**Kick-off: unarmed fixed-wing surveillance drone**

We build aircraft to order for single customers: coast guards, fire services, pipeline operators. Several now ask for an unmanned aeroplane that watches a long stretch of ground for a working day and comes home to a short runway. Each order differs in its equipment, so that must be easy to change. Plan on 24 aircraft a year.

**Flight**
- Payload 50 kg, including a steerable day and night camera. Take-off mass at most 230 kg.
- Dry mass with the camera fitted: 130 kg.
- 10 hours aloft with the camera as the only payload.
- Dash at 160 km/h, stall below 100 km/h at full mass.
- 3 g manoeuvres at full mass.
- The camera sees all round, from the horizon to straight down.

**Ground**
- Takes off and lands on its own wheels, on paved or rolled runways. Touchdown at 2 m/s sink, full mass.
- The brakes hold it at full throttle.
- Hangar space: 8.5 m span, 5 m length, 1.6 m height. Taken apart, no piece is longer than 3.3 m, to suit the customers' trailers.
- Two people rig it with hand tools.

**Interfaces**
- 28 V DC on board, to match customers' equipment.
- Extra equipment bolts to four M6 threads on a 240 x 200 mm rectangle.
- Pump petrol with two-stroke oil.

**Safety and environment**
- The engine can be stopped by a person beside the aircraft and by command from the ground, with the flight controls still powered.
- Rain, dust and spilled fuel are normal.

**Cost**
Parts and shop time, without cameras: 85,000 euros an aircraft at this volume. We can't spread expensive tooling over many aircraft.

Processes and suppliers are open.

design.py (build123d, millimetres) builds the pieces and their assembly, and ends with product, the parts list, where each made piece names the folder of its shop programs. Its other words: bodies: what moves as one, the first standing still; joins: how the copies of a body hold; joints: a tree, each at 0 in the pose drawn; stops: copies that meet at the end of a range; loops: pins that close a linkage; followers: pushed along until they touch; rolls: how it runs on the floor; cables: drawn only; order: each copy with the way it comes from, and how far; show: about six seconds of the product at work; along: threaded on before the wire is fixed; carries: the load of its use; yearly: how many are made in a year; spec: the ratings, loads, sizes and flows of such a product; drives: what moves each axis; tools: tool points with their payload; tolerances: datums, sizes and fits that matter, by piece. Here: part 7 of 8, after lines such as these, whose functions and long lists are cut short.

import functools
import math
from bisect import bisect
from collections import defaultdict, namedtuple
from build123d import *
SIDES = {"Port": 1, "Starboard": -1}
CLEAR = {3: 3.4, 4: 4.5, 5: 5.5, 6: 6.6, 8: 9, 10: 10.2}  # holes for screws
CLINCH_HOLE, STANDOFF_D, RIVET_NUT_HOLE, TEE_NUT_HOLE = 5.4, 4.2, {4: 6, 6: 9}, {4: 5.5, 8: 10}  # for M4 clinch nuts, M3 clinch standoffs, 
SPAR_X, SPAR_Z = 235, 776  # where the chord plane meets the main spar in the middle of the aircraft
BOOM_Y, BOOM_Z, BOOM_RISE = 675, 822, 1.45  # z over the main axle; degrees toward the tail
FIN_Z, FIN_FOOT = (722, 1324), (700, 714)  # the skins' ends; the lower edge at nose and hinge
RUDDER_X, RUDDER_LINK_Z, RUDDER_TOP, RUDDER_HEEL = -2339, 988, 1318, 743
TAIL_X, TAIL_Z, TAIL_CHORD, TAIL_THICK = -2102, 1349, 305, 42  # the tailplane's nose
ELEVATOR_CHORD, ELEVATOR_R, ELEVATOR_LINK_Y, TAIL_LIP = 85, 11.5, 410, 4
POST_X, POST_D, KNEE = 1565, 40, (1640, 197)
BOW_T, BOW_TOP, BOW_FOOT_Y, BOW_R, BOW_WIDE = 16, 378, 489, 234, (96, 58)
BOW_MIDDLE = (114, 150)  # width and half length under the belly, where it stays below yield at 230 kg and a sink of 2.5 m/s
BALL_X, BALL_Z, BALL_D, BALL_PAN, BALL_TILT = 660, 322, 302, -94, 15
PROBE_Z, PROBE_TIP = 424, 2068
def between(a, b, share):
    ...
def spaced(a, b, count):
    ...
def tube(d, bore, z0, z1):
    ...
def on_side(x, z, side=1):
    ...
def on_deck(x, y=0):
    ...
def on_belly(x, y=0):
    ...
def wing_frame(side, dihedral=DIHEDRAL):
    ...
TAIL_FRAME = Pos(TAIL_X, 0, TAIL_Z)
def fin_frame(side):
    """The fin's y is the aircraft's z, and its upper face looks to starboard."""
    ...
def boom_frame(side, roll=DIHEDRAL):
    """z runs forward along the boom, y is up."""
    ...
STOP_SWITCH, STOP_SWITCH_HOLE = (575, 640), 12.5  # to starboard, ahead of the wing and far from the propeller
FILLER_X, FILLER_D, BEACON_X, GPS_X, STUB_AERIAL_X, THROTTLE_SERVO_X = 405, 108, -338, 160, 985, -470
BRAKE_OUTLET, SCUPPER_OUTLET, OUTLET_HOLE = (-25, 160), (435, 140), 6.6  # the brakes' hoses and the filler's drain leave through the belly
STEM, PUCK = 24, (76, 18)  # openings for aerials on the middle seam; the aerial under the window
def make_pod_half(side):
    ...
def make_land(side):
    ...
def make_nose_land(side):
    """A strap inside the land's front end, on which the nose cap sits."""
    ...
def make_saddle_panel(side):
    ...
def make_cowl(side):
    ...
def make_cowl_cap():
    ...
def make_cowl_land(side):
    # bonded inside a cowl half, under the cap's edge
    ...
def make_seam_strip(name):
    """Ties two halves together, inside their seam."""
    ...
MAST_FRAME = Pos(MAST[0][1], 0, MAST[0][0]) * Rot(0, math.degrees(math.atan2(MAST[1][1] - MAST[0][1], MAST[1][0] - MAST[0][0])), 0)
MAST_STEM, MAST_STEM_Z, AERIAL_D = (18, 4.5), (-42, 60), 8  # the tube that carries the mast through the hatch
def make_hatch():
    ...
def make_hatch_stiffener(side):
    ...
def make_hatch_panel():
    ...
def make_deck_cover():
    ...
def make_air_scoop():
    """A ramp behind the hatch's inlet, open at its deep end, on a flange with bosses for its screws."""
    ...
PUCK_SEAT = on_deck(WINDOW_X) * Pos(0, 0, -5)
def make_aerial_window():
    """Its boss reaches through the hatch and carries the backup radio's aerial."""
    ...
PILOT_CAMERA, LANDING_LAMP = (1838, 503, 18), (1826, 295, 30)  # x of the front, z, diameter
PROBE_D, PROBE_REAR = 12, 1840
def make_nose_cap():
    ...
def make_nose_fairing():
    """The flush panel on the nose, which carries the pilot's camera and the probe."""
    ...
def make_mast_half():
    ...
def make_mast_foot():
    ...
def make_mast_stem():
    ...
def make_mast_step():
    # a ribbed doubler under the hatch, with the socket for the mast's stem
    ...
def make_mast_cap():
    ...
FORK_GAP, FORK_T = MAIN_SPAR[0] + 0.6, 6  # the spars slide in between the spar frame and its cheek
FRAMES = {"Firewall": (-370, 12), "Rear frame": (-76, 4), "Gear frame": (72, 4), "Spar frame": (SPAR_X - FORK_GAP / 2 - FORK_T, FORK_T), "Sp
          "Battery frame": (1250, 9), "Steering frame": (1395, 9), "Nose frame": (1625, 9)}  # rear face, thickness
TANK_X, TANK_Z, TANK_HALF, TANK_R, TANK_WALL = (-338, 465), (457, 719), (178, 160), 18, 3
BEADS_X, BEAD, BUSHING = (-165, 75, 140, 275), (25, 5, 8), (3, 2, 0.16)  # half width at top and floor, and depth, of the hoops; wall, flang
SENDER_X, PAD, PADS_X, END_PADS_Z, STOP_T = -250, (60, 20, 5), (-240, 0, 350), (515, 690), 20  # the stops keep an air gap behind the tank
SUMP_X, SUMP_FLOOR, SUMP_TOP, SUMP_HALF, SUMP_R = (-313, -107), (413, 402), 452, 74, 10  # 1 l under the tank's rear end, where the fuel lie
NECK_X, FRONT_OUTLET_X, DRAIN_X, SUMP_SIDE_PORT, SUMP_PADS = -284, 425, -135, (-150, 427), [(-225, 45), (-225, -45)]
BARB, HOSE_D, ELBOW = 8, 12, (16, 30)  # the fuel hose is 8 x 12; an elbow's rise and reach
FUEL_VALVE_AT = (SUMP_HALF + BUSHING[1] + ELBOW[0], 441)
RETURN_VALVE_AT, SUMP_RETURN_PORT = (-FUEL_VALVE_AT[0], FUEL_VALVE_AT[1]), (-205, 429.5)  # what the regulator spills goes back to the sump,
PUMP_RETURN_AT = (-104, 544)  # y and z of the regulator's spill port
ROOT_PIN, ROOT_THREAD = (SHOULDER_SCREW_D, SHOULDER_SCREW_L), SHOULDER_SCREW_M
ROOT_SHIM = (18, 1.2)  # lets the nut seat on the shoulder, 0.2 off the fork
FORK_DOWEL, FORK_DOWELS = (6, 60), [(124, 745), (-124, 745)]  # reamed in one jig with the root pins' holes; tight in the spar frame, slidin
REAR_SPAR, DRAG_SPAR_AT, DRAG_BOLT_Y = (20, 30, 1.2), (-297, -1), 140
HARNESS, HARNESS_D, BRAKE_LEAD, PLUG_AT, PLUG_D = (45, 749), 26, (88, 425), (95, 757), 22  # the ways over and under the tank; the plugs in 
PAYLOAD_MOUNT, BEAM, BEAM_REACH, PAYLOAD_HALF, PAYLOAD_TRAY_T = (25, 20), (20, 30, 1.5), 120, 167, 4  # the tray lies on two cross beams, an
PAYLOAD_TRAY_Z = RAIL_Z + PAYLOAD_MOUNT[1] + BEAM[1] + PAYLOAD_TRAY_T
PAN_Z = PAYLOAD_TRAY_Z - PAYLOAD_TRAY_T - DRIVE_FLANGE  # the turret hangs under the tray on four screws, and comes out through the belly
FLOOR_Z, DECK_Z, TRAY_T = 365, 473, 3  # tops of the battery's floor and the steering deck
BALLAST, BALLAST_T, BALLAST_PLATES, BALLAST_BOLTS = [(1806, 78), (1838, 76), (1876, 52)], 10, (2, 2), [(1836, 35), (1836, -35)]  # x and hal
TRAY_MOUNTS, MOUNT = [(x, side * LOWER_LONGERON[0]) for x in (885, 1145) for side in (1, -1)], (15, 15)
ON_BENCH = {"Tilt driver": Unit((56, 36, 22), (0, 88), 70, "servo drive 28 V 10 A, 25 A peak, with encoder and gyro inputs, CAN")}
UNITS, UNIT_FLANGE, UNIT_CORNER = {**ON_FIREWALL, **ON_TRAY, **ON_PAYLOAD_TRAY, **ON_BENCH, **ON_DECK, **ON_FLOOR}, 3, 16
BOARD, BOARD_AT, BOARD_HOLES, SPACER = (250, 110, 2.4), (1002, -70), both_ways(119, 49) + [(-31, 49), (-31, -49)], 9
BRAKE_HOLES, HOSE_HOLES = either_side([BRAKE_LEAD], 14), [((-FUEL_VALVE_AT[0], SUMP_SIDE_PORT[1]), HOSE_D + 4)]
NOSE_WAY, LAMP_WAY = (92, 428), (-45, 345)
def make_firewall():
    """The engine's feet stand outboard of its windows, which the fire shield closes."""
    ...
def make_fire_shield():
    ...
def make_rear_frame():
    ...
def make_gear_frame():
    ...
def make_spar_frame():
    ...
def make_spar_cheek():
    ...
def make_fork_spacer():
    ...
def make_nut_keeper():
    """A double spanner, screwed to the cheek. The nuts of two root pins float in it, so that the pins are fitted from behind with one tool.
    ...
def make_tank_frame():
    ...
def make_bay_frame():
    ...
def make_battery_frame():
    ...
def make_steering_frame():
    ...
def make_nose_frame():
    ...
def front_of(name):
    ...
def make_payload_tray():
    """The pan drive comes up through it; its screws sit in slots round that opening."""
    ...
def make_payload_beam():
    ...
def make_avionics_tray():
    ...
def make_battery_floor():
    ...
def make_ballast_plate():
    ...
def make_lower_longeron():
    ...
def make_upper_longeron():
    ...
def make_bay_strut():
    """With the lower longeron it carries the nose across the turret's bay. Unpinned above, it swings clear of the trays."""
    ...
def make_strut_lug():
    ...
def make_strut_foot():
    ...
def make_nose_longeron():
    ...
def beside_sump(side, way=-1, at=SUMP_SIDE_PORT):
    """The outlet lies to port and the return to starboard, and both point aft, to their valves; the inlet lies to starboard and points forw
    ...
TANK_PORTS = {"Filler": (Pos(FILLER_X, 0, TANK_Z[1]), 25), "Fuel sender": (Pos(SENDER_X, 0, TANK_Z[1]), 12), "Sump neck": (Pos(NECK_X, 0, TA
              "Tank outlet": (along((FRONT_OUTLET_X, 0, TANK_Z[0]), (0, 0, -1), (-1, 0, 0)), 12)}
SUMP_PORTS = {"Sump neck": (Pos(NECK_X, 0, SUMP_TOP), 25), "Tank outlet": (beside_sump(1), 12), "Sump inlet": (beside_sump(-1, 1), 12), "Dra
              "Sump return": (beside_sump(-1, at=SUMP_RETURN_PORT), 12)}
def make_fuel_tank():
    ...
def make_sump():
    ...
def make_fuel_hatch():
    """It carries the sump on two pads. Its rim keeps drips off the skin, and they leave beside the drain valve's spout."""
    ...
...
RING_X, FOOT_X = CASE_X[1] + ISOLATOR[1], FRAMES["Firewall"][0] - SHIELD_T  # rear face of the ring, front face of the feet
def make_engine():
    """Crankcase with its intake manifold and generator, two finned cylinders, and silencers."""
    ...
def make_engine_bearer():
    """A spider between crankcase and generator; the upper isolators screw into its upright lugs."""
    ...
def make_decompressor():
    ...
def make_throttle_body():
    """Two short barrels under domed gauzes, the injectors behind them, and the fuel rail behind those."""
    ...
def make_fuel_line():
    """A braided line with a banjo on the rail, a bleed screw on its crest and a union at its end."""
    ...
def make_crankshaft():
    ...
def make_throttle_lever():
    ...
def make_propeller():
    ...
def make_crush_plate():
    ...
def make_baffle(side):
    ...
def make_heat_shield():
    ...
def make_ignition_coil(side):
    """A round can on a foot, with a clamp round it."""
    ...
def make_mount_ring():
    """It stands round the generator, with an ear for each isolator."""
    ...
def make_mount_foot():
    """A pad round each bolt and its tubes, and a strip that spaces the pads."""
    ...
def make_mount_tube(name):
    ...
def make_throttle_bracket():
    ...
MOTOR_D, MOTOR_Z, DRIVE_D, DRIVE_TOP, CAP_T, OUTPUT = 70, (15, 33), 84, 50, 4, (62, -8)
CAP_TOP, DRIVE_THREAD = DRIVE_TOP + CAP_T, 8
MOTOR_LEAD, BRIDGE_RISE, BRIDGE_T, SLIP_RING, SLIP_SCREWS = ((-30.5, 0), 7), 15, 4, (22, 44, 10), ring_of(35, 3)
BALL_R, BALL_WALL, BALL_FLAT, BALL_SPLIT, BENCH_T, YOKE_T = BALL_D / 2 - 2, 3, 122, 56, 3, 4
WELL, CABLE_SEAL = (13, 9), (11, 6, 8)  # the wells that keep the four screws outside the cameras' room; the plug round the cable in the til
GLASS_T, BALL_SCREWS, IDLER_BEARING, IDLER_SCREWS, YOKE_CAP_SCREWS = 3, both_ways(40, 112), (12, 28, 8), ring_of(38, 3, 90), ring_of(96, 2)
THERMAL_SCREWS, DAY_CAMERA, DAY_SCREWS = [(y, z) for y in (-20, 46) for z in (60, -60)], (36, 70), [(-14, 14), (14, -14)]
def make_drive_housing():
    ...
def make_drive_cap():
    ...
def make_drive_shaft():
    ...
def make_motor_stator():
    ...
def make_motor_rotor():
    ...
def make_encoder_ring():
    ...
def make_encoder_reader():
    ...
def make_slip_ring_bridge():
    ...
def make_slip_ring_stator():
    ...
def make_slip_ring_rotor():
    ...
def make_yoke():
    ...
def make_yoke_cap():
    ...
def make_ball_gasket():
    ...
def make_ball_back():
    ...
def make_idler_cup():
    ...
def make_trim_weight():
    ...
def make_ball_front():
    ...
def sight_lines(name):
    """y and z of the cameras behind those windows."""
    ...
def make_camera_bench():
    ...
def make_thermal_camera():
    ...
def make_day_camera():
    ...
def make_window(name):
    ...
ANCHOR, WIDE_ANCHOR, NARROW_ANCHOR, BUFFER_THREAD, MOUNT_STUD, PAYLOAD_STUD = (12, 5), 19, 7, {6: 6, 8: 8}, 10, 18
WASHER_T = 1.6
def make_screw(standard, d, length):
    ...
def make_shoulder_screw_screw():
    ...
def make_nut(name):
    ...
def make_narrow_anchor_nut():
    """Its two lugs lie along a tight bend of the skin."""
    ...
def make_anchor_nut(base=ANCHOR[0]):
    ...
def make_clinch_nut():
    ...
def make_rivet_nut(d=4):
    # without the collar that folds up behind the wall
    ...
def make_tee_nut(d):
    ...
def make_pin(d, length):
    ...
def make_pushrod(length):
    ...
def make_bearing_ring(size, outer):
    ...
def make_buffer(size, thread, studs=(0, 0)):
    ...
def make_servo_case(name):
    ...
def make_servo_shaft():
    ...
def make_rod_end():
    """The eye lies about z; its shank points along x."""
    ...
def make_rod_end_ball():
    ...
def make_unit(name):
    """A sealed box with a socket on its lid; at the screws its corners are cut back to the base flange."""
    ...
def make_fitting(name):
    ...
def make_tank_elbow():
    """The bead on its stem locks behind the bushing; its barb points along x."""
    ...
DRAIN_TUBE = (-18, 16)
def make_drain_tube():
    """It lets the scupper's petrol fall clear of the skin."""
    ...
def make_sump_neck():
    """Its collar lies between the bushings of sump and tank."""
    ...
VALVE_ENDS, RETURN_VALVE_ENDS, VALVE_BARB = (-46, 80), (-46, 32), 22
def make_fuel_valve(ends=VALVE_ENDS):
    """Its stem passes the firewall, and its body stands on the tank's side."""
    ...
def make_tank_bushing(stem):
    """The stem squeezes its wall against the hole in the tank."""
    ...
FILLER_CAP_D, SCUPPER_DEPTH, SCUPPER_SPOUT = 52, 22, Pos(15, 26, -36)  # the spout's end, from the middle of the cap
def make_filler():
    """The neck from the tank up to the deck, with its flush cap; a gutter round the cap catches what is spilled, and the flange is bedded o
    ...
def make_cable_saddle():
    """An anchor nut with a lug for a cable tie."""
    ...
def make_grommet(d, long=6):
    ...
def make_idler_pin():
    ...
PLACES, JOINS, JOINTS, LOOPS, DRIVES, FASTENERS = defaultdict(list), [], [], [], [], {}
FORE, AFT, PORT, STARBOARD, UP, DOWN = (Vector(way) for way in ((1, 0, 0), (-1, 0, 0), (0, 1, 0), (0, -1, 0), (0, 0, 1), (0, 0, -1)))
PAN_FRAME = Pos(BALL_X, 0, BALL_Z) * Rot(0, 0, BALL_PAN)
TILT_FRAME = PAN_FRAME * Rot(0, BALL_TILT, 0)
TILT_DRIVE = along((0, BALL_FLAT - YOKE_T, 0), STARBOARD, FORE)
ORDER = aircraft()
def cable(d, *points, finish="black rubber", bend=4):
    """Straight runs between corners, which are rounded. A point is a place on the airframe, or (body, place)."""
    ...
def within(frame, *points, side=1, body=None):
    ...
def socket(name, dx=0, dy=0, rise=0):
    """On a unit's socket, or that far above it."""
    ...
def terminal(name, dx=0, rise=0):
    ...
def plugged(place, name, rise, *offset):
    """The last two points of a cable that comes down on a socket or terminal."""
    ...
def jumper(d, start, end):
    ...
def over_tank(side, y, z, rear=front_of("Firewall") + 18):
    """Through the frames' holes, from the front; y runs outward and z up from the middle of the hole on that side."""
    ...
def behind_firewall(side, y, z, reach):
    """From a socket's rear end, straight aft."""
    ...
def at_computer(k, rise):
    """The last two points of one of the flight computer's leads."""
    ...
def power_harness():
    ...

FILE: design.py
def avionics_harness():
    for k, (d, name, rise) in enumerate(((5, "Computer B", 75), (3, "Run signal", 95), (5, "Computer A", 75), (4, "Switch signals", 95)), 6):
        jumper(d, plugged(terminal, name, rise), at_computer(k, rise - 45))
    jumper(4, plugged(terminal, "Brakes", 150), plugged(socket, "Brake unit", 63, 3, -3))
    jumper(3, at_computer(4, 60), plugged(socket, "Brake unit", 35, 3, 4))
    jumper(4, at_computer(1, 20), plugged(socket, "Inertial unit", 30, -4, 2))
    jumper(4, plugged(socket, "Inertial unit", 22, 4, 2), plugged(socket, "Air data unit", 37, -4, 0))
    jumper(4, plugged(socket, "Inertial unit", 22, 0, -5), plugged(socket, "Satellite receiver", 41, 3, 3))
    sender = Vector(SENDER_X, 0, TANK_Z[1] + BUSHING[1] + 14)
    cable(3, *at_computer(5, 120)[::-1], (800, -20, 700), *over_tank(-1, 0, 9, -170), sender + UP * 28, sender)
    cable(3, *within(on_deck(GPS_X), (0, 0, -14), (0, 0, -50)), (130, HARNESS[0] - 6, HARNESS[1] + 50), *over_tank(1, -6, 6, 150)[::-1], (900, 25, 690), *plugged(socket, "Satellite receiver", 110, -3, -3))
    jumper(7, plugged(terminal, "Payload", 140), plugged(socket, "Ball drive", 70, 5, 0))
    cable(4, *plugged(socket, "Ball drive", 35, 0, 6)[::-1], (740, 85, 575), (580, 85, 578), *plugged(socket, "Transponder", 30, 4, 3))
    cable(3, *plugged(socket, "Transponder", 30, -4, -3)[::-1], (492, -70, 575), (492, -70, 445), (520, -182, 412), (770, -182, 412), (825, -40, 420), (STUB_AERIAL_X - 30, 0, 420), *within(on_belly(STUB_AERIAL_X), (0, 0, -50), (0, 0, -14)))
    for name, side, k in (("Radio", -1, 0), ("Backup radio", 1, 2)):
        beside = lambda y, z: [(1250, side * y, z), (1400, side * y, z)]
        cable(4, *plugged(terminal, name, 100)[::-1], *beside(92, 578), *plugged(socket, name, 45, -5, side * 2))
        cable(3, *at_computer(k, 60)[::-1], *beside(86, 588), *plugged(socket, name, 55, 0, -side * 6))
    cable(4, *plugged(socket, "Ball drive", 110, 0, -6)[::-1], (1250, -98, 590), (1400, -98, 590), *plugged(socket, "Radio", 52, 0, -6))
    cable(5, *within(MAST_FRAME, (0, 0, MAST_STEM_Z[0] - 8), (0, 0, MAST_STEM_Z[0] - 60)), (1100, -40, 690), (1400, -66, 612), *plugged(socket, "Radio", 66, 0, 0))
    cable(3, *within(PUCK_SEAT, (0, 0, -PUCK[1] - 10), (0, 0, -PUCK[1] - 35)), *plugged(socket, "Backup radio", 75, 2, 3))
    cable(3, *plugged(socket, "Radio", 22, 6, 0)[::-1], (1560, -50, 542), (1680, -24, 495), (1760, 0, PILOT_CAMERA[1]), (PILOT_CAMERA[0] - 50, 0, PILOT_CAMERA[1]))


def brake_hose(side):
    unit, lead, clear = UNITS["Brake unit"], (side * BRAKE_LEAD[0], BRAKE_LEAD[1]), 3
    port, drop = Vector(unit.at[0] - unit.size[0] / 2, unit.at[1] + side * 16, PAYLOAD_TRAY_Z + 26), front_of("Tank frame") + 28
    across = [(drop, port.Y, port.Z)] if side > 0 else [(drop + 15, port.Y, port.Z), (drop - 14, 60, port.Z), (drop - 14, -40, 490), (drop, lead[0], 470)]
    outlet = within(on_belly(*BRAKE_OUTLET), (0, 0, -16), (0, 0, 16))
    half = lambda angle: between(*BOW_WIDE, angle / 90) / 2 + clear
    leg = [(-half(a), side * (BEND_Y + (BOW_R + BOW_T / 2) * math.sin(math.radians(a))), BEND_Z + (BOW_R + BOW_T / 2) * math.cos(math.radians(a))) for a in spaced(0, 90, 10)]
    cable(5, port, *across, (drop, *lead), (45, *lead), (15, side * 90, 404), (BRAKE_OUTLET[0], side * 120, 404), *(Vector(p.X, side * p.Y, p.Z) for p in outlet),
          (-BOW_MIDDLE[0] / 2 - 8, side * 180, BOW_TOP + 6), (-half(0) - 8, side * 215, BOW_TOP - BOW_T / 2), *leg[:-1], (-BRAKE_PORT[0], side * (BOW_FOOT_Y - 8), AXLE_Z + 40),
          (-BRAKE_PORT[0], side * (BOW_FOOT_Y - 8), AXLE_Z), (-BRAKE_PORT[0], side * (BOW_FOOT_Y + BOW_T - 5), AXLE_Z), finish="grey rubber")


def nose_harness():
    (y, z), x, bay = NOSE_WAY, POST_X - LINKS["Steering"].reach - 30, BALLAST[0][0] + 8
    forward = lambda name, dy, dz: [*plugged(terminal, name, 75 + dz)[::-1], (1230, -20 - dy, 552 + dz), (1275, -100 - dy, 530 + dz), (1340, -y - dy, z + dz), (1430, -y - dy, z + dz)]
    cable(5, *plugged(terminal, "Nose", 60)[::-1], (1230, -20, 540), (1275, -100, 520), (1340, -y, z), (x, -y, z), (x, -SERVOS["Wing servo"].thick / 2, z))
    cable(3, *forward("Landing lamp", 5, -5), (x + 40, LAMP_WAY[0], 400), (x + 50, *LAMP_WAY), (1700, *LAMP_WAY), (1775, 0, 336), (LANDING_LAMP[0] - 20, 0, LANDING_LAMP[1] + 10))
    cable(3, *forward("Probe heater", 0, 7), (1540, -y + 6, z), (1700, -y + 6, z), (bay, -y + 6, PROBE_Z), (bay, -3, PROBE_Z), (PROBE_REAR, -3, PROBE_Z))
    for way in (1, -1):  # pitot and static pressure
        level = z + 4 * way
        cable(4, *plugged(socket, "Air data unit", 34 + 4 * way, 4, -3 * way)[::-1], (1278 + 4 * way, 96, 530), (1290 + 4 * way, 90, level), (1700, y - 6, level), (bay, y - 6, level), (bay, 2, PROBE_Z + 3 * way), (PROBE_REAR, 2, PROBE_Z + 3 * way), finish="clear plastic")


def engine_harness():
    hose, top, wall = {"finish": "#3a5a8c rubber"}, BAFFLE_Z[1] + COIL_AT[1], front_of("Firewall")
    jumper(6, plugged(terminal, "Engine", 110), plugged(socket, "Engine controller", 45, 7, 0))
    cable(8, *plugged(socket, "Engine controller", 110, -4, 4)[::-1], *over_tank(-1, -4.5, -4.5))
    jumper(3, plugged(terminal, "Stop button", 75), within(on_side(*STOP_SWITCH, -1), (0, 0, -45), (0, 0, -24)))
    valve_y, valve_z = FUEL_VALVE_AT
    cable(3, *plugged(socket, "Engine controller", 130, -3, -6)[::-1], *over_tank(-1, -1, 2.5, -220), (-300, -72, 740), (wall + 10, -72, 740), (wall + 10, -72, valve_z), (wall + 10, valve_y - 14, valve_z))
    cable(4, *behind_firewall(-1, 2, -7, 70), *plugged(socket, "Fuel pump", 30, 0, 0))
    cable(4, *behind_firewall(-1, -7, -1, 40), (-440, 10, 800), (-455, 45, 900), (-455, 45, THROTTLE_AT[1] - 20))
    cable(6, *behind_firewall(-1, -1, 5, 80), (-540, -10, 900), (-575, 5, 968), (-625, 14, 968), (THROTTLE_AT[0] + 17, 14, 966), (THROTTLE_AT[0] + 17, 14, MANIFOLD_Z))
    barb = lambda port, *reach: within(port[0] * Pos(0, 0, BUSHING[1] + ELBOW[0]), *((ELBOW[1] + x, 0, 0) for x in reach))
    cable(HOSE_D, *barb(TANK_PORTS["Tank outlet"], 0, 45), (270, 0, 421), (50, 0, 421), *barb(SUMP_PORTS["Sump inlet"], 95, 0), **hose)
    cable(BARB, *within(beside_sump(1), (0, 0, -12), (0, 0, -45)), (DRAIN_X + 8, -35, SUMP_FLOOR[1] + 10), **hose)  # the pick-up inside the sump
    cable(HOSE_D, *barb(SUMP_PORTS["Tank outlet"], 0, 25), *((wall + VALVE_ENDS[1] + x, *FUEL_VALVE_AT) for x in (25, 0)), **hose)
    cable(HOSE_D, (wall + VALVE_ENDS[0], *FUEL_VALVE_AT), (-436, valve_y, valve_z + 4), (-474, 50, 500), (-474, -50, 530), (FOOT_X - 42, -50, 530), **hose)
    cable(HOSE_D, (FOOT_X - 42, *PUMP_RETURN_AT), (-464, *PUMP_RETURN_AT), (-452, -valve_y, valve_z + 6), (wall + RETURN_VALVE_ENDS[0], *RETURN_VALVE_AT), **hose)  # the regulator's return
    cable(HOSE_D, *((wall + RETURN_VALVE_ENDS[1] + x, *RETURN_VALVE_AT) for x in (0, 22)), *barb(SUMP_PORTS["Sump return"], 22, 0), **hose)
    spout, overboard = within(on_deck(FILLER_X) * SCUPPER_SPOUT, (0, 0, 0), (0, 0, -28)), within(on_belly(*SCUPPER_OUTLET), (0, 0, DRAIN_TUBE[0] - 26), (0, 0, DRAIN_TUBE[0]))
    cable(8, *spout, (425, 66, 784), (395, 122, 726), (392, 182, 722), (400, 186, 660), (420, 192, 480), (430, 184, 424), *overboard, finish="clear plastic", bend=3.2)  # the scupper's drain
    cable(8, (FOOT_X - 42, -120, 530), (-470, -120, 535), (-510, -60, 700), (-545, -50, 925), (-580, -50, 972), (-612, -FUEL_LINE_Y, FUEL_LINE_Z[1]), (FUEL_LINE_X[1] + 6, -FUEL_LINE_Y, FUEL_LINE_Z[1]), finish="#c9bfa6 rubber")
    for side in (1, -1):
        x, z, _ = PLUG_SLOT
        cable(4, (THROTTLE_AT[0] - 15, side * (BARREL_Y + 28), 930), (THROTTLE_AT[0] - 15, side * 100, 930), (-672, side * 125, top - 10), (-666, side * COIL_AT[0], top), (COIL_X[1], side * COIL_AT[0], top))
        cable(5, (x, side * (COIL_AT[0] + 14), BAFFLE_Z[1] + 6), (x, side * 274, BAFFLE_Z[1] + 6), (x, side * 274, z), (x, side * (CYLINDER_Y[1] + 6), z))


def ball_harness():
    pan, tilt = Pos(BALL_X, 0, PAN_Z), TILT_FRAME * TILT_DRIVE
    lead, top = MOTOR_LEAD[0], CAP_TOP + BRIDGE_RISE + BRIDGE_T
    cable(4, *plugged(socket, "Ball drive", 90, -5, 3)[::-1], *within(pan, (*lead, 120), (*lead, MOTOR_Z[1] + 5)))
    cable(3, *plugged(socket, "Ball drive", 40, -6, -1)[::-1], *within(pan, (35, 0, 80), (35, 0, CAP_TOP + 4)))
    cable(6, *plugged(socket, "Ball drive", 65, -1, -1)[::-1], *within(pan, (0, 0, 105), (0, 0, top + 2.5)))
    in_ball = lambda *points: within(TILT_FRAME, *points, body="tilt")
    driver = lambda y, z, reach: in_ball(*((BALL_SPLIT - BENCH_T - ON_BENCH["Tilt driver"].size[2] - x, y, ON_BENCH["Tilt driver"].at[1] + z) for x in (reach, 0)))
    rotor, gap = PAN_Z - BALL_Z + top - 58, 52  # between the tilt drive and the thermal camera
    cable(6, *within(PAN_FRAME, (0, 0, rotor), (0, 0, 155), (0, 57, 155), (0, 98, 142), (0, 133, 98), (0, 143, 58), (0, 143, 0), (0, 100, 0), body="pan"), *in_ball((0, gap, 0), (0, gap, 70)), *driver(4, 4, 35), bend=3.2)
    cable(4, *within(tilt, (*lead, MOTOR_Z[1] + 5), body="tilt"), *in_ball((lead[0], gap, 0), (lead[0], gap, 70)), *driver(-4, 4, 60), bend=3)
    cable(3, *within(tilt, (35, 0, CAP_TOP + 4), body="tilt"), *in_ball((35, gap - 2, 0), (15, gap - 2, 58)), *driver(4, -4, 22))
    cable(4, *in_ball((-10, -4, 48), (-10, -4, 84)), *driver(-4, -4, 20)[1:])
    for y, z in sight_lines("Daylight window"):
        cable(3, *in_ball((BALL_SPLIT - BENCH_T - DAY_CAMERA[1], y, z), (-40, y, z), (-40, -32, 0.5 * z)))


def wing_harness(side):
    wing, fin, y = wing_frame(side), fin_frame(side), HARNESS[0]
    (x, z), at = CABLE_WAY, lambda *points: within(wing_frame(side), *points, side=side)
    servo = lambda kind, dy, ahead: (link_frame(LINKS[kind]) * Pos(LINKS[kind].reach + SERVOS[LINKS[kind].servo].wide - 15 + ahead, LINKS[kind].hand * dy, LINKS[kind].rise)).position
    into = lambda kind, dy: [servo(kind, dy, 25), servo(kind, dy, 0)]
    turn_in = lambda kind: [(x, servo(kind, 50, 0).Y, z), servo(kind, 50, 0)]
    root = lambda dy, dz, rear: [(front_of("Tank frame") - 22, side * (PLUG_AT[0] + dy), PLUG_AT[1] + dz), (420, side * (PLUG_AT[0] + dy), PLUG_AT[1] + dz), (360, side * (y + 12), PLUG_AT[1] + dz), (310, side * (y + 6), HARNESS[1] + dz), (rear, side * (y + 6), HARNESS[1] + dz)]
    cable(5, *root(3, 3, 170), *at((x - 12, 100, z), (x, 190, z), *turn_in("Flap")))
    cable(5, *at(*into("Flap", 80)[::-1], (x, 1290, z), *turn_in("Aileron")))
    lamp = WING_LAMP.position
    cable(3, *at(*into("Aileron", 85)[::-1], (x, 2990, z), (x, 3495, z), (lamp.X, 3570, lamp.Z), (lamp.X, lamp.Y - LAMP_D / 2, lamp.Z)))
    if side < 0:
        cable(3, *at(*into("Flap", 105)[::-1], (-168, 1290, 24), (-172, 1380, 20), (COMPASS_AT[0] + 12, COMPASS_AT[1], 12), (COMPASS_AT[0] + 2, COMPASS_AT[1], 34)))
    inlet = (wing.inverse() * boom_frame(side) * Pos(0, 0, BOOM_HOLES[2][0].position.Z)).position
    boom = within(boom_frame(side), (0, 0, inlet.X + SPAR_X), (0, 0, -2040))
    level, rudder = BOOM_Z - FIN_CABLE_X * math.tan(math.radians(BOOM_RISE)), RUDDER_X + LINKS["Rudder"].reach + SERVOS["Tail servo"].wide - 15
    beside = lambda z, off: [(FIN_SPAR_X + 20, z, off), (FIN_SPAR_X - 20, z, off)]
    cable(5, *root(-3, -4, 120), *at((-100, 110, 24), (-90, 190, 24), (-88, 540, 26), (inlet.X, 600, inlet.Z)), *boom, *within(fin, (FIN_CABLE_X, level, 0), (FIN_CABLE_X, 925, 0), *beside(925, 16), (rudder, 925, 8)))
    tail, servo_y = lambda *points: within(TAIL_FRAME, *points, side=side), ELEVATOR_LINK_Y + SERVO_FACE + SERVOS["Tail servo"].long
    cable(4, *within(fin, (rudder, 945, -8), *beside(945, -16)[::-1], (FIN_CABLE_X, 950, -3), (FIN_CABLE_X, 1000, 0), (FIN_CABLE_X, 1200, 0), *beside(1230, -16), (TAIL_CABLE_X, 1260, 0), (TAIL_CABLE_X, TAIL_Z - 3, 0)),
          *tail((TAIL_CABLE_X - TAIL_X, 600, -3), (TAIL_CABLE_X - TAIL_X, servo_y, -3)))
    cable(3, *tail((TAIL_CABLE_X - TAIL_X, servo_y, 4), (TAIL_CABLE_X - TAIL_X, TAIL_LAMP.position.Y - 9, 2)))


power_harness()
avionics_harness()
nose_harness()
engine_harness()
ball_harness()
for side in SIDES.values():
    brake_hose(side)
    wing_harness(side)


def copies(name, piece):
    return [place * piece for place in PLACES[name]]


if __name__ == "__main__":
    assembly = Compound(children=[
        *copies("Spar frame", make_spar_frame()),  # Spar frame
        *copies("Lower longeron", make_lower_longeron()),  # Lower longeron
        *copies("Upper longeron", make_upper_longeron()),  # Upper longeron
        *copies("Bay strut", make_bay_strut()),  # Bay strut
        *copies("Strut lug", make_strut_lug()),  # Strut lug
        *copies("Strut foot", make_strut_foot()),  # Strut foot
        *copies("Cap screw M6x35", make_screw("ISO4762", 6, 35)),  # Cap screw M6x35
        *copies("Gear frame", make_gear_frame()),  # Gear frame
        *copies("Gear block", make_gear_block()),  # Gear block
        *copies("Rear frame", make_rear_frame()),  # Rear frame
        *copies("Grommet 26", make_grommet(HARNESS_D)),  # Grommet 26
        *copies("Grommet 16", make_grommet(HOSE_HOLES[0][1])),  # Grommet 16
        *copies("Grommet 14", make_grommet(CABLE_HOLE)),  # Grommet 14
        *copies("Cap screw M6x16", make_screw("ISO4762", 6, 16)),  # Cap screw M6x16
        *copies("Tank pad", make_tank_pad()),  # Tank pad
        *copies("Tank stop", make_tank_pad(STOP_T)),  # Tank stop
        *copies("Edge trim 4", make_edge_trim(FRAMES["Rear frame"][1])),  # Edge trim 4
        *copies("Edge trim 6", make_edge_trim(FORK_T)),  # Edge trim 6
        *copies("Fuel tank", make_fuel_tank()),  # Fuel tank
        *copies("Sump", make_sump()),  # Sump
        *copies("Sump neck", make_sump_neck()),  # Sump neck
        *copies("Drain valve", make_fitting("Drain valve")),  # Drain valve
        *copies("Tank bushing 12", make_tank_bushing(12)),  # Tank bushing 12
        *copies("Tank outlet", make_tank_elbow()),  # Tank outlet
        *copies("Sump inlet", make_tank_elbow()),  # Sump inlet
        *copies("Sump return", make_tank_elbow()),  # Sump return
        *copies("Drain tube", make_drain_tube()),  # Drain tube
        *copies("Fuel hatch", make_fuel_hatch()),  # Fuel hatch
        *copies("Fuel sender", make_fitting("Fuel sender")),  # Fuel sender
        *copies("Spar cheek", make_spar_cheek()),  # Spar cheek
        *copies("Tank frame", make_tank_frame()),  # Tank frame
        *copies("Harness socket", make_fitting("Harness socket")),  # Harness socket
        *copies("Ring nut", make_nut("Ring nut")),  # Ring nut
        *copies("Payload tray", make_payload_tray()),  # Payload tray
        *copies("Payload beam", make_payload_beam()),  # Payload beam
        *copies("Rivet nut M6", make_rivet_nut(6)),  # Rivet nut M6
        *copies("Payload mount", make_buffer(PAYLOAD_MOUNT, 6, (PAYLOAD_STUD, 0))),  # Payload mount
        *copies("Washer M6", tube(12, 6.4, 0, WASHER_T)),  # Washer M6
        *copies("Clinch nut", make_clinch_nut()),  # Clinch nut
        *copies("Engine controller", make_unit("Engine controller")),  # Engine controller
        *copies("Button screw M4x10", make_screw("ISO7380", 4, 10)),  # Button screw M4x10
        *copies("Transponder", make_unit("Transponder")),  # Transponder
        *copies("Ball drive", make_unit("Ball drive")),  # Ball drive
        *copies("Drive housing", make_drive_housing()),  # Drive housing
        *copies("Thin bearing inner ring", make_bearing_ring(THIN_BEARING, False)),  # Thin bearing inner ring
        *copies("Thin bearing outer ring", make_bearing_ring(THIN_BEARING, True)),  # Thin bearing outer ring
        *copies("Drive shaft", make_drive_shaft()),  # Drive shaft
        *copies("Motor stator", make_motor_stator()),  # Motor stator
        *copies("Motor rotor", make_motor_rotor()),  # Motor rotor
        *copies("Drive cap", make_drive_cap()),  # Drive cap
        *copies("Cap screw M3x10", make_screw("ISO4762", 3, 10)),  # Cap screw M3x10
        *copies("Grommet 7", make_grommet(MOTOR_LEAD[1], 10)),  # Grommet 7
        *copies("Encoder ring", make_encoder_ring()),  # Encoder ring
        *copies("Encoder reader", make_encoder_reader()),  # Encoder reader
        *copies("Button screw M3x10", make_screw("ISO7380", 3, 10)),  # Button screw M3x10
        *copies("Bridge spacer", tube(6, 3.2, 0, BRIDGE_RISE)),  # Bridge spacer
        *copies("Slip ring bridge", make_slip_ring_bridge()),  # Slip ring bridge
        *copies("Cap screw M3x25", make_screw("ISO4762", 3, 25)),  # Cap screw M3x25
        *copies("Slip ring stator", make_slip_ring_stator()),  # Slip ring stator
        *copies("Slip ring rotor", make_slip_ring_rotor()),  # Slip ring rotor
        *copies("Button screw M3x6", make_screw("ISO7380", 3, 6)),  # Button screw M3x6
        *copies("Bay frame", make_bay_frame()),  # Bay frame
        *copies("Battery frame", make_battery_frame()),  # Battery frame
        *copies("Battery floor", make_battery_floor()),  # Battery floor
        *copies("Steering frame", make_steering_frame()),  # Steering frame
        *copies("Headset", make_headset()),  # Headset
        *copies("Leg beam", make_leg_beam()),  # Leg beam
        *copies("Post bearing inner ring", make_bearing_ring(POST_BEARING, False)),  # Post bearing inner ring
        *copies("Post bearing outer ring", make_bearing_ring(POST_BEARING, True)),  # Post bearing outer ring
        *copies("Steering deck", make_steering_deck()),  # Steering deck
        *copies("Button screw M4x8", make_screw("ISO7380", 4, 8)),  # Button screw M4x8

        *copies("Nose frame", make_nose_frame()),  # Nose frame
        *copies("Nose longeron", make_nose_longeron()),  # Nose longeron
        *copies("Wing servo case", make_servo_case("Wing servo")),  # Wing servo case
        *copies("Wing servo shaft", make_servo_shaft()),  # Wing servo shaft
        *copies("Button screw M3x8", make_screw("ISO7380", 3, 8)),  # Button screw M3x8
        *copies("Long servo arm", make_servo_arm(ARMS["Long"])),  # Long servo arm
        *copies("Stub servo arm", make_servo_arm(ARMS["Stub"])),  # Stub servo arm
        *copies("Steering post", make_steering_post()),  # Steering post
        *copies("Leg strut", make_leg_strut()),  # Leg strut
        *copies("Leg strut rod", make_leg_strut_rod()),  # Leg strut rod
        *copies("Crown plate", make_crown_plate()),  # Crown plate
        *copies("Leg head", make_leg_head()),  # Leg head
        *copies("Cap screw M5x20", make_screw("ISO4762", 5, 20)),  # Cap screw M5x20
        *copies("Mooring lug", make_mooring_lug()),  # Mooring lug
        *copies("Cap screw M6x50", make_screw("ISO4762", 6, 50)),  # Cap screw M6x50
        *copies("Button screw M5x12", make_screw("ISO7380", 5, 12)),  # Button screw M5x12
        *copies("Leg cheek", make_leg_cheek()),  # Leg cheek
        *copies("Button screw M6x16", make_screw("ISO7380", 6, 16)),  # Button screw M6x16
        *copies("Leg rocker", make_leg_rocker()),  # Leg rocker
        *copies("Knee bush", tube(16, KNEE_PIN + 0.04, 0, KNEE_BUSH)),  # Knee bush
        *copies("Fork packer", make_fork_packer()),  # Fork packer
        *copies("Fork blade", make_fork_blade()),  # Fork blade
        *copies("Nose wheel", make_nose_wheel()),  # Nose wheel
        *copies("Nose wheel sleeve", make_nose_wheel_sleeve()),  # Nose wheel sleeve
        *copies("Button screw M8x25", make_screw("ISO7380", 8, 25)),  # Button screw M8x25
        *copies("Button screw M8x65", make_screw("ISO7380", 8, 65)),  # Button screw M8x65
        *copies("Lock nut M8", make_nut("ISO10511 M8")),  # Lock nut M8
        *copies("Knee pin", make_pin(KNEE_PIN, PIN_LENGTH)),  # Knee pin
        *copies("Stop pin", make_pin(STOP_PIN, PIN_LENGTH)),  # Stop pin
        *copies("Tow pin", make_pin(STOP_PIN, PIN_LENGTH)),  # Tow pin
        *copies("Post sleeve", make_post_sleeve()),  # Post sleeve
        *copies("Tiller", make_tiller()),  # Tiller
        *copies("Button screw M4x16", make_screw("ISO7380", 4, 16)),  # Button screw M4x16
        *copies("Pushrod 68", make_pushrod(68)),  # Pushrod 68
        *copies("Thin nut M4", make_nut("ISO4035 M4")),  # Thin nut M4
        *copies("Rod end", make_rod_end()),  # Rod end
        *copies("Rod end ball", make_rod_end_ball()),  # Rod end ball
        *copies("Radio", make_unit("Radio")),  # Radio
        *copies("Backup radio", make_unit("Backup radio")),  # Backup radio
        *copies("Rivet nut", make_rivet_nut()),  # Rivet nut
        *copies("Tray mount", make_buffer(MOUNT, 4, (MOUNT_STUD, MOUNT_STUD))),  # Tray mount
        *copies("Avionics tray", make_avionics_tray()),  # Avionics tray
        *copies("Board standoff", tube(STANDOFF_D, 3, 0, TRAY_T + SPACER)),  # Board standoff
        *copies("Flight computer", make_unit("Flight computer")),  # Flight computer
        *copies("Inertial unit", make_unit("Inertial unit")),  # Inertial unit
        *copies("Air data unit", make_unit("Air data unit")),  # Air data unit
        *copies("Satellite receiver", make_unit("Satellite receiver")),  # Satellite receiver
        *copies("Voltage regulator", make_unit("Voltage regulator")),  # Voltage regulator
        *copies("Distribution board", make_distribution_board()),  # Distribution board
        *copies("Lock nut M4", make_nut("ISO10511 M4")),  # Lock nut M4
        *copies("Firewall", make_firewall()),  # Firewall
        *copies("Fire shield", make_fire_shield()),  # Fire shield
        *copies("Generator socket", make_fitting("Harness socket")),  # Generator socket
        *copies("Engine socket", make_fitting("Harness socket")),  # Engine socket
        *copies("Fuel valve", make_fuel_valve()),  # Fuel valve
        *copies("Return valve", make_fuel_valve(RETURN_VALVE_ENDS)),  # Return valve
        *copies("Tee nut M8", make_tee_nut(8)),  # Tee nut M8
        *copies("Tee nut M4", make_tee_nut(4)),  # Tee nut M4
        *copies("Fuel pump", make_unit("Fuel pump")),  # Fuel pump
        *copies("Cap screw M4x16", make_screw("ISO4762", 4, 16)),  # Cap screw M4x16
        *copies("Engine", make_engine()),  # Engine
        *copies("Engine bearer", make_engine_bearer()),  # Engine bearer
        *copies("Throttle body", make_throttle_body()),  # Throttle body
        *copies("Fuel line", make_fuel_line()),  # Fuel line
        *copies("Decompressor", make_decompressor()),  # Decompressor
        *copies("Crankshaft", make_crankshaft()),  # Crankshaft
        *copies("Throttle lever", make_throttle_lever()),  # Throttle lever
        *copies("Port baffle", make_baffle(1)),  # Port baffle
        *copies("Port ignition coil", make_ignition_coil(1)),  # Port ignition coil
        *copies("Cap screw M5x16", make_screw("ISO4762", 5, 16)),  # Cap screw M5x16
        *copies("Starboard baffle", make_baffle(-1)),  # Starboard baffle
        *copies("Starboard ignition coil", make_ignition_coil(-1)),  # Starboard ignition coil
        *copies("Heat shield", make_heat_shield()),  # Heat shield
        *copies("Button screw M5x8", make_screw("ISO7380", 5, 8)),  # Button screw M5x8
        *copies("Engine isolator", make_buffer(ISOLATOR, 8, (ISOLATOR_STUD, 0))),  # Engine isolator
        *copies("Mount ring", make_mount_ring()),  # Mount ring
        *copies("Upper mount tube", make_mount_tube("Upper")),  # Upper mount tube
        *copies("Middle mount tube", make_mount_tube("Middle")),  # Middle mount tube
        *copies("Lower mount tube", make_mount_tube("Lower")),  # Lower mount tube
        *copies("Mount foot", make_mount_foot()),  # Mount foot
        *copies("Washer", tube(16, 8.4, 0, WASHER_T)),  # Washer
        *copies("Cap screw M8x12", make_screw("ISO4762", 8, 12)),  # Cap screw M8x12
        *copies("Throttle bracket", make_throttle_bracket()),  # Throttle bracket
        *copies("Throttle servo case", make_servo_case("Throttle servo")),  # Throttle servo case
        *copies("Throttle servo shaft", make_servo_shaft()),  # Throttle servo shaft
        *copies("Cap screw M8x16", make_screw("ISO4762", 8, 16)),  # Cap screw M8x16
        *copies("Yoke", make_yoke()),  # Yoke
        *copies("Button screw M4x12", make_screw("ISO7380", 4, 12)),  # Button screw M4x12
        *copies("Ball back", make_ball_back()),  # Ball back
        *copies("Idler cup", make_idler_cup()),  # Idler cup
        *copies("Idler bearing inner ring", make_bearing_ring(IDLER_BEARING, False)),  # Idler bearing inner ring
        *copies("Idler bearing outer ring", make_bearing_ring(IDLER_BEARING, True)),  # Idler bearing outer ring
        *copies("Insert", tube(5, 4, -8, 0)),  # Insert
        *copies("Trim weight", make_trim_weight()),  # Trim weight
        *copies("Cap screw M4x25", make_screw("ISO4762", 4, 25)),  # Cap screw M4x25
        *copies("Camera bench", make_camera_bench()),  # Camera bench
        *copies("Tilt driver", make_unit("Tilt driver")),  # Tilt driver
        *copies("Thermal camera", make_thermal_camera()),  # Thermal camera
        *copies("Day camera", make_day_camera()),  # Day camera
        *copies("Ball front", make_ball_front()),  # Ball front
        *copies("Infrared window", make_window("Infrared window")),  # Infrared window
        *copies("Daylight window", make_window("Daylight window")),  # Daylight window
        *copies("Cap screw M4x20", make_screw("ISO4762", 4, 20)),  # Cap screw M4x20
        *copies("Sealing washer", tube(7, CLEAR[4], 0, 1)),  # Sealing washer
        *copies("Ball gasket", make_ball_gasket()),  # Ball gasket
        *copies("Cable seal", tube(*CABLE_SEAL[:2], 0, CABLE_SEAL[2])),  # Cable seal
        *copies("Idler pin", make_idler_pin()),  # Idler pin
        *copies("Port hatch stiffener", make_hatch_stiffener(1)),  # Port hatch stiffener
        *copies("Starboard hatch stiffener", make_hatch_stiffener(-1)),  # Starboard hatch stiffener
        *copies("Tapping screw 2.9x9.5", make_screw("TAPPING", 2.9, 9.5)),  # Tapping screw 2.9x9.5
        *copies("Yoke cap", make_yoke_cap()),  # Yoke cap
        *copies("Port pod half", make_pod_half(1)),  # Port pod half
        *copies("Port land", make_land(1)),  # Port land
        *copies("Port nose land", make_nose_land(1)),  # Port nose land
        *copies("Anchor nut", make_anchor_nut()),  # Anchor nut
        *copies("Narrow anchor nut", make_narrow_anchor_nut()),  # Narrow anchor nut
        *copies("Cable saddle", make_cable_saddle()),  # Cable saddle
        *copies("Master switch", make_fitting("Master switch")),  # Master switch
        *copies("Starboard pod half", make_pod_half(-1)),  # Starboard pod half
        *copies("Starboard land", make_land(-1)),  # Starboard land
        *copies("Starboard nose land", make_nose_land(-1)),  # Starboard nose land
        *copies("Rear keel strip", make_seam_strip("Rear keel strip")),  # Rear keel strip
        *copies("Front keel strip", make_seam_strip("Front keel strip")),  # Front keel strip
        *copies("Transponder aerial", make_fitting("Transponder aerial")),  # Transponder aerial
        *copies("Gear spacer", make_gear_spacer()),  # Gear spacer
        *copies("Gear strap", make_gear_strap()),  # Gear strap
        *copies("Gear clamp", make_gear_clamp()),  # Gear clamp
        *copies("Gear pad", make_gear_pad()),  # Gear pad
        *copies("Gear bow", make_gear_bow()),  # Gear bow
        *copies("Wheel hub", make_wheel_hub()),  # Wheel hub
        *copies("Wheel bearing inner ring", make_bearing_ring(WHEEL_BEARING, False)),  # Wheel bearing inner ring
        *copies("Wheel bearing outer ring", make_bearing_ring(WHEEL_BEARING, True)),  # Wheel bearing outer ring
        *copies("Bearing spacer", make_bearing_spacer()),  # Bearing spacer
        *copies("Main tyre", make_main_tyre()),  # Main tyre
        *copies("Wheel rim", make_wheel_rim()),  # Wheel rim
        *copies("Brake body", make_brake_body()),  # Brake body
        *copies("Brake drum", make_brake_drum()),  # Brake drum
        *copies("Brake unit", make_unit("Brake unit")),  # Brake unit
        *copies("Cap screw M5x40", make_screw("ISO4762", 5, 40)),  # Cap screw M5x40
        *copies("Cap screw M8x25", make_screw("ISO4762", 8, 25)),  # Cap screw M8x25
        *copies("Main axle", make_main_axle()),  # Main axle
        *copies("Axle washer", tube(24, 8.4, 0, 2)),  # Axle washer
        *copies("Button screw M8x20", make_screw("ISO7380", 8, 20)),  # Button screw M8x20
        *copies("Button screw M8x80", make_screw("ISO7380", 8, 80)),  # Button screw M8x80
        *copies("Battery", make_unit("Battery")),  # Battery
        *copies("Nose battery", make_unit("Nose battery")),  # Nose battery
        *copies("Ballast plate", make_ballast_plate()),  # Ballast plate
        *copies("Cap screw M8x55", make_screw("ISO4762", 8, 55)),  # Cap screw M8x55
        *copies("Nose cap", make_nose_cap()),  # Nose cap
        *copies("Nose fairing", make_nose_fairing()),  # Nose fairing
        *copies("Air data probe", make_fitting("Air data probe")),  # Air data probe
        *copies("Pilot camera", make_fitting("Pilot camera")),  # Pilot camera
        *copies("Landing lamp", make_fitting("Landing lamp")),  # Landing lamp
        *copies("Port cowl", make_cowl(1)),  # Port cowl
        *copies("Port cowl land", make_cowl_land(1)),  # Port cowl land
        *copies("Cowl keel strip", make_seam_strip("Cowl keel strip")),  # Cowl keel strip
        *copies("Port saddle panel", make_saddle_panel(1)),  # Port saddle panel
        *copies("Crown strip", make_seam_strip("Crown strip")),  # Crown strip
        *copies("Lower fairing skin", make_stub_skin(-1)),  # Lower fairing skin
        *copies("Fairing rib", make_stub_rib()),  # Fairing rib
        *copies("Fairing nose strip", make_nose_strip("fairing")),  # Fairing nose strip
        *copies("Port upper fairing skin", make_stub_skin(1)),  # Port upper fairing skin
        *copies("Starboard upper fairing skin", make_stub_skin(1, -1)),  # Starboard upper fairing skin
        *copies("Starboard cowl", make_cowl(-1)),  # Starboard cowl
        *copies("Starboard cowl land", make_cowl_land(-1)),  # Starboard cowl land
        *copies("Cowl cap", make_cowl_cap()),  # Cowl cap
        *copies("Stop button", make_fitting("Stop button")),  # Stop button
        *copies("Thin nut M12x0.75", make_nut("ISO4035 M12x0.75")),  # Thin nut M12x0.75
        *copies("Starboard saddle panel", make_saddle_panel(-1)),  # Starboard saddle panel
        *copies("Pushrod 178", make_pushrod(178)),  # Pushrod 178
        *copies("Satellite aerial", make_fitting("Satellite aerial")),  # Satellite aerial
        *copies("Inner spar", make_main_spar("Inner spar")),  # Inner spar
        *copies("Root block", make_spar_block("Root block")),  # Root block
        *copies("Spar sleeve", make_spar_sleeve()),  # Spar sleeve
        *copies("Lock nut M6", make_nut("ISO10511 M6")),  # Lock nut M6
        *copies("Root rib", make_wing_rib("Root rib")),  # Root rib
        *copies("Inner boom rib", make_wing_rib("Inner boom rib")),  # Inner boom rib
        *copies("Boom cradle", make_boom_cradle()),  # Boom cradle
        *copies("Outer boom rib", make_wing_rib("Outer boom rib")),  # Outer boom rib
        *copies("Rib 4", make_half_rib("Rib 4")),  # Rib 4
        *copies("Rib 5", make_half_rib("Rib 5")),  # Rib 5
        *copies("Rib 6", make_wing_rib("Rib 6")),  # Rib 6
        *copies("Pin bush", make_pin_bush()),  # Pin bush
        *copies("Incidence pin", make_pin(*INCIDENCE_PIN)),  # Incidence pin
        *copies("Drag spar", make_spar("Drag spar")),  # Drag spar
        *copies("Drag block", make_spar_block("Drag block")),  # Drag block
        *copies("Flap spar", make_spar("Flap spar")),  # Flap spar
        *copies("Hinge bracket", make_hinge_bracket()),  # Hinge bracket
        *copies("Hinge bush", tube(HINGE_BUSH[0], HINGE_ROD + 0.04, 0, HINGE_BUSH[1])),  # Hinge bush
        *copies("Wing hinge plate", make_hinge_plate(REAR_SPAR)),  # Wing hinge plate
        *copies("Tail hinge plate", make_hinge_plate(TAIL_SPAR)),  # Tail hinge plate
        *copies("Arm washer", tube(ARM_WASHER[0], 4.3, 0, ARM_WASHER[1])),  # Arm washer
        *copies("Flap servo rib", make_servo_rib("Flap")),  # Flap servo rib
        *copies("Port inner lower skin", make_wing_skin("inner", -1, 1)),  # Port inner lower skin
        *copies("Wide anchor nut", make_anchor_nut(WIDE_ANCHOR)),  # Wide anchor nut
        *copies("Port inner upper skin", make_wing_skin("inner", 1, 1)),  # Port inner upper skin
        *copies("Flap", make_surface("Flap")),  # Flap
        *copies("Flap horn", make_horn("Flap")),  # Flap horn
        *copies("Flap hinge rod", make_hinge_rod("Flap")),  # Flap hinge rod
        *copies("Set screw M4x8", make_screw("ISO4026", 4, 8)),  # Set screw M4x8
        *copies("Pushrod 38", make_pushrod(38)),  # Pushrod 38
        *copies("Port flap lid", make_servo_hatch("Flap", 1)),  # Port flap lid
        *copies("Outer spar", make_main_spar("Outer spar")),  # Outer spar
        *copies("Rib 7", make_wing_rib("Rib 7")),  # Rib 7
        *copies("Rib 8", make_closing_rib()),  # Rib 8
        *copies("Rib 9", make_half_rib("Rib 9")),  # Rib 9
        *copies("Rib 10", make_half_rib("Rib 10")),  # Rib 10
        *copies("Rib 11", make_half_rib("Rib 11")),  # Rib 11
        *copies("Rib 12", make_wing_rib("Rib 12")),  # Rib 12
        *copies("Aileron spar", make_spar("Aileron spar")),  # Aileron spar
        *copies("Aileron servo rib", make_servo_rib("Aileron")),  # Aileron servo rib
        *copies("Port outer lower skin", make_wing_skin("outer", -1, 1)),  # Port outer lower skin
        *copies("Port outer upper skin", make_wing_skin("outer", 1, 1)),  # Port outer upper skin
        *copies("Port root lower core", make_wing_core("root", -1, 1)),  # Port root lower core
        *copies("Port root upper core", make_wing_core("root", 1, 1)),  # Port root upper core
        *copies("Port inner lower core", make_wing_core("inner", -1, 1)),  # Port inner lower core
        *copies("Port inner upper core", make_wing_core("inner", 1, 1)),  # Port inner upper core
        *copies("Port outer lower core", make_wing_core("outer", -1, 1)),  # Port outer lower core
        *copies("Port outer upper core", make_wing_core("outer", 1, 1)),  # Port outer upper core
        *copies("Port inner trailing core", make_trailing_core("inner", 1)),  # Port inner trailing core
        *copies("Port inner nose strip", make_nose_strip("inner", 1)),  # Port inner nose strip
        *copies("Port outer trailing core", make_trailing_core("outer", 1)),  # Port outer trailing core
        *copies("Port outer nose strip", make_nose_strip("outer", 1)),  # Port outer nose strip
        *copies("Aileron", make_surface("Aileron")),  # Aileron
        *copies("Wing surface rib", make_surface_rib("Wing")),  # Wing surface rib
        *copies("Aileron horn", make_horn("Aileron")),  # Aileron horn
        *copies("Aileron hinge rod", make_hinge_rod("Aileron")),  # Aileron hinge rod
        *copies("Port aileron doubler", make_flush_lid("Aileron", True, 1)),  # Port aileron doubler
        *copies("Port aileron lid", make_flush_lid("Aileron", False, 1)),  # Port aileron lid
        *copies("Port aileron fairing", make_rod_fairing("Aileron", 1)),  # Port aileron fairing
        *copies("Port wing tip", make_wing_tip(1)),  # Port wing tip
        *copies("Port lamp", make_lamp(LAMP_D)),  # Port lamp
        *copies("Cap screw M6x60", make_screw("ISO4762", 6, 60)),  # Cap screw M6x60
        *copies("Starboard inner lower skin", make_wing_skin("inner", -1, -1)),  # Starboard inner lower skin
        *copies("Starboard inner upper skin", make_wing_skin("inner", 1, -1)),  # Starboard inner upper skin
        *copies("Starboard flap lid", make_servo_hatch("Flap", -1)),  # Starboard flap lid
        *copies("Compass", make_fitting("Compass")),  # Compass
        *copies("Compass blister", make_compass_blister()),  # Compass blister
        *copies("Starboard outer lower skin", make_wing_skin("outer", -1, -1)),  # Starboard outer lower skin
        *copies("Starboard outer upper skin", make_wing_skin("outer", 1, -1)),  # Starboard outer upper skin
        *copies("Starboard root lower core", make_wing_core("root", -1, -1)),  # Starboard root lower core
        *copies("Starboard root upper core", make_wing_core("root", 1, -1)),  # Starboard root upper core
        *copies("Starboard inner lower core", make_wing_core("inner", -1, -1)),  # Starboard inner lower core
        *copies("Starboard inner upper core", make_wing_core("inner", 1, -1)),  # Starboard inner upper core
        *copies("Starboard outer lower core", make_wing_core("outer", -1, -1)),  # Starboard outer lower core
        *copies("Starboard outer upper core", make_wing_core("outer", 1, -1)),  # Starboard outer upper core
        *copies("Starboard inner trailing core", make_trailing_core("inner", -1)),  # Starboard inner trailing core
        *copies("Starboard inner nose strip", make_nose_strip("inner", -1)),  # Starboard inner nose strip
        *copies("Starboard outer trailing core", make_trailing_core("outer", -1)),  # Starboard outer trailing core
        *copies("Starboard outer nose strip", make_nose_strip("outer", -1)),  # Starboard outer nose strip
        *copies("Starboard aileron doubler", make_flush_lid("Aileron", True, -1)),  # Starboard aileron doubler
        *copies("Starboard aileron lid", make_flush_lid("Aileron", False, -1)),  # Starboard aileron lid
        *copies("Starboard aileron fairing", make_rod_fairing("Aileron", -1)),  # Starboard aileron fairing
        *copies("Starboard wing tip", make_wing_tip(-1)),  # Starboard wing tip
        *copies("Starboard lamp", make_lamp(LAMP_D)),  # Starboard lamp
        *copies("Lock nut M10", make_nut("ISO10511 M10")),  # Lock nut M10
        *copies("Root pin", make_shoulder_screw_screw()),  # Root pin
        *copies("Root shim", tube(ROOT_SHIM[0], ROOT_PIN[0] + 0.1, 0, ROOT_SHIM[1])),  # Root shim
        *copies("Nut keeper", make_nut_keeper()),  # Nut keeper
        *copies("Fork spacer", make_fork_spacer()),  # Fork spacer
        *copies("Fork dowel", make_pin(*FORK_DOWEL)),  # Fork dowel
        *copies("Cap screw M5x18", make_screw("ISO4762", 5, 18)),  # Cap screw M5x18
        *copies("Cap screw M6x70", make_screw("ISO4762", 6, 70)),  # Cap screw M6x70
        *copies("Cap screw M8x35", make_screw("ISO4762", 8, 35)),  # Cap screw M8x35
        *copies("Tank bushing 25", make_tank_bushing(25)),  # Tank bushing 25
        *copies("Filler", make_filler()),  # Filler
        *copies("Propeller", make_propeller()),  # Propeller
        *copies("Crush plate", make_crush_plate()),  # Crush plate
        *copies("Cap screw M8x70", make_screw("ISO4762", 8, 70)),  # Cap screw M8x70
        *copies("Boom", make_boom()),  # Boom
        *copies("Boom ring", make_boom_ring()),  # Boom ring
        *copies("Boom plug", make_boom_plug()),  # Boom plug
        *copies("Plug pin", make_pin(*PLUG_PIN)),  # Plug pin
        *copies("Fin spar", make_fin_spar()),  # Fin spar
        *copies("Fin servo rib", make_fin_rib("Fin servo rib")),  # Fin servo rib
        *copies("Fin upper rib", make_fin_rib("Fin upper rib")),  # Fin upper rib
        *copies("Fin top rib", make_fin_rib("Fin top rib")),  # Fin top rib
        *copies("Rudder spar", make_spar("Rudder spar")),  # Rudder spar
        *copies("Fin lower rib", make_fin_rib("Fin lower rib")),  # Fin lower rib
        *copies("Tail servo case", make_servo_case("Tail servo")),  # Tail servo case
        *copies("Tail servo shaft", make_servo_shaft()),  # Tail servo shaft
        *copies("Short servo arm", make_servo_arm(ARMS["Short"])),  # Short servo arm
        *copies("Plain fin skin", make_fin_skin(-1)),  # Plain fin skin
        *copies("Fin nose strip", make_nose_strip("fin")),  # Fin nose strip
        *copies("Servo fin skin", make_fin_skin(1)),  # Servo fin skin
        *copies("Fin foot", make_fin_foot()),  # Fin foot
        *copies("Rudder", make_surface("Rudder")),  # Rudder
        *copies("Rudder horn", make_horn("Rudder")),  # Rudder horn
        *copies("Tail surface rib", make_surface_rib("Tail")),  # Tail surface rib
        *copies("Rudder hinge rod", make_hinge_rod("Rudder")),  # Rudder hinge rod
        *copies("Pushrod 58", make_pushrod(58)),  # Pushrod 58
        *copies("Rudder doubler", make_flush_lid("Rudder", True)),  # Rudder doubler
        *copies("Rudder lid", make_flush_lid("Rudder")),  # Rudder lid
        *copies("Rudder fairing", make_rod_fairing("Rudder")),  # Rudder fairing
        *copies("Button screw M8x30", make_screw("ISO7380", 8, 30)),  # Button screw M8x30
        *copies("Tail spar", make_tail_spar()),  # Tail spar
        *copies("Tail rib", make_tail_rib(False)),  # Tail rib
        *copies("Tail former", make_tail_former()),  # Tail former
        *copies("Tail servo rib", make_tail_rib(True)),  # Tail servo rib
        *copies("Elevator spar", make_spar("Elevator spar")),  # Elevator spar
        *copies("Lower tail skin", make_tail_skin(-1)),  # Lower tail skin
        *copies("Tail nose strip", make_nose_strip("tail")),  # Tail nose strip
        *copies("Upper tail skin", make_tail_skin(1)),  # Upper tail skin
        *copies("Elevator", make_surface("Elevator")),  # Elevator
        *copies("Elevator horn", make_horn("Elevator")),  # Elevator horn
        *copies("Elevator hinge rod", make_hinge_rod("Elevator")),  # Elevator hinge rod
        *copies("Port elevator lid", make_servo_hatch("Elevator", 1)),  # Port elevator lid
        *copies("Port tail tip", make_tail_tip(1)),  # Port tail tip
        *copies("Tail sleeve", tube(TAIL_SLEEVE_D, CLEAR[6], 0, TAIL_Z + TAIL_BOLT_SEAT - FIN_Z[1])),  # Tail sleeve
        *copies("Tail washer", tube(TAIL_WASHER[0], 6.4, 0, TAIL_WASHER[1])),  # Tail washer
        *copies("Tail lamp", make_lamp(TAIL_LAMP_D)),  # Tail lamp
        *copies("Starboard elevator lid", make_servo_hatch("Elevator", -1)),  # Starboard elevator lid
        *copies("Starboard tail tip", make_tail_tip(-1)),  # Starboard tail tip
        *copies("Cap screw M6x40", make_screw("ISO4762", 6, 40)),  # Cap screw M6x40
        *copies("Deck cover", make_deck_cover()),  # Deck cover
        *copies("Beacon", make_fitting("Beacon")),  # Beacon
        *copies("Hatch", make_hatch()),  # Hatch
        *copies("Air scoop", make_air_scoop()),  # Air scoop
        *copies("Aerial window", make_aerial_window()),  # Aerial window
        *copies("Backup aerial", make_fitting("Backup aerial")),  # Backup aerial
        *copies("Hatch panel", make_hatch_panel()),  # Hatch panel
        *copies("Mast step", make_mast_step()),  # Mast step
        *copies("Mast foot", make_mast_foot()),  # Mast foot
        *copies("Mast stem", make_mast_stem()),  # Mast stem
        *copies("Mast aerial", make_fitting("Mast aerial")),  # Mast aerial
        *copies("Mast half", make_mast_half()),  # Mast half
        *copies("Mast cap", make_mast_cap()),  # Mast cap
    ])
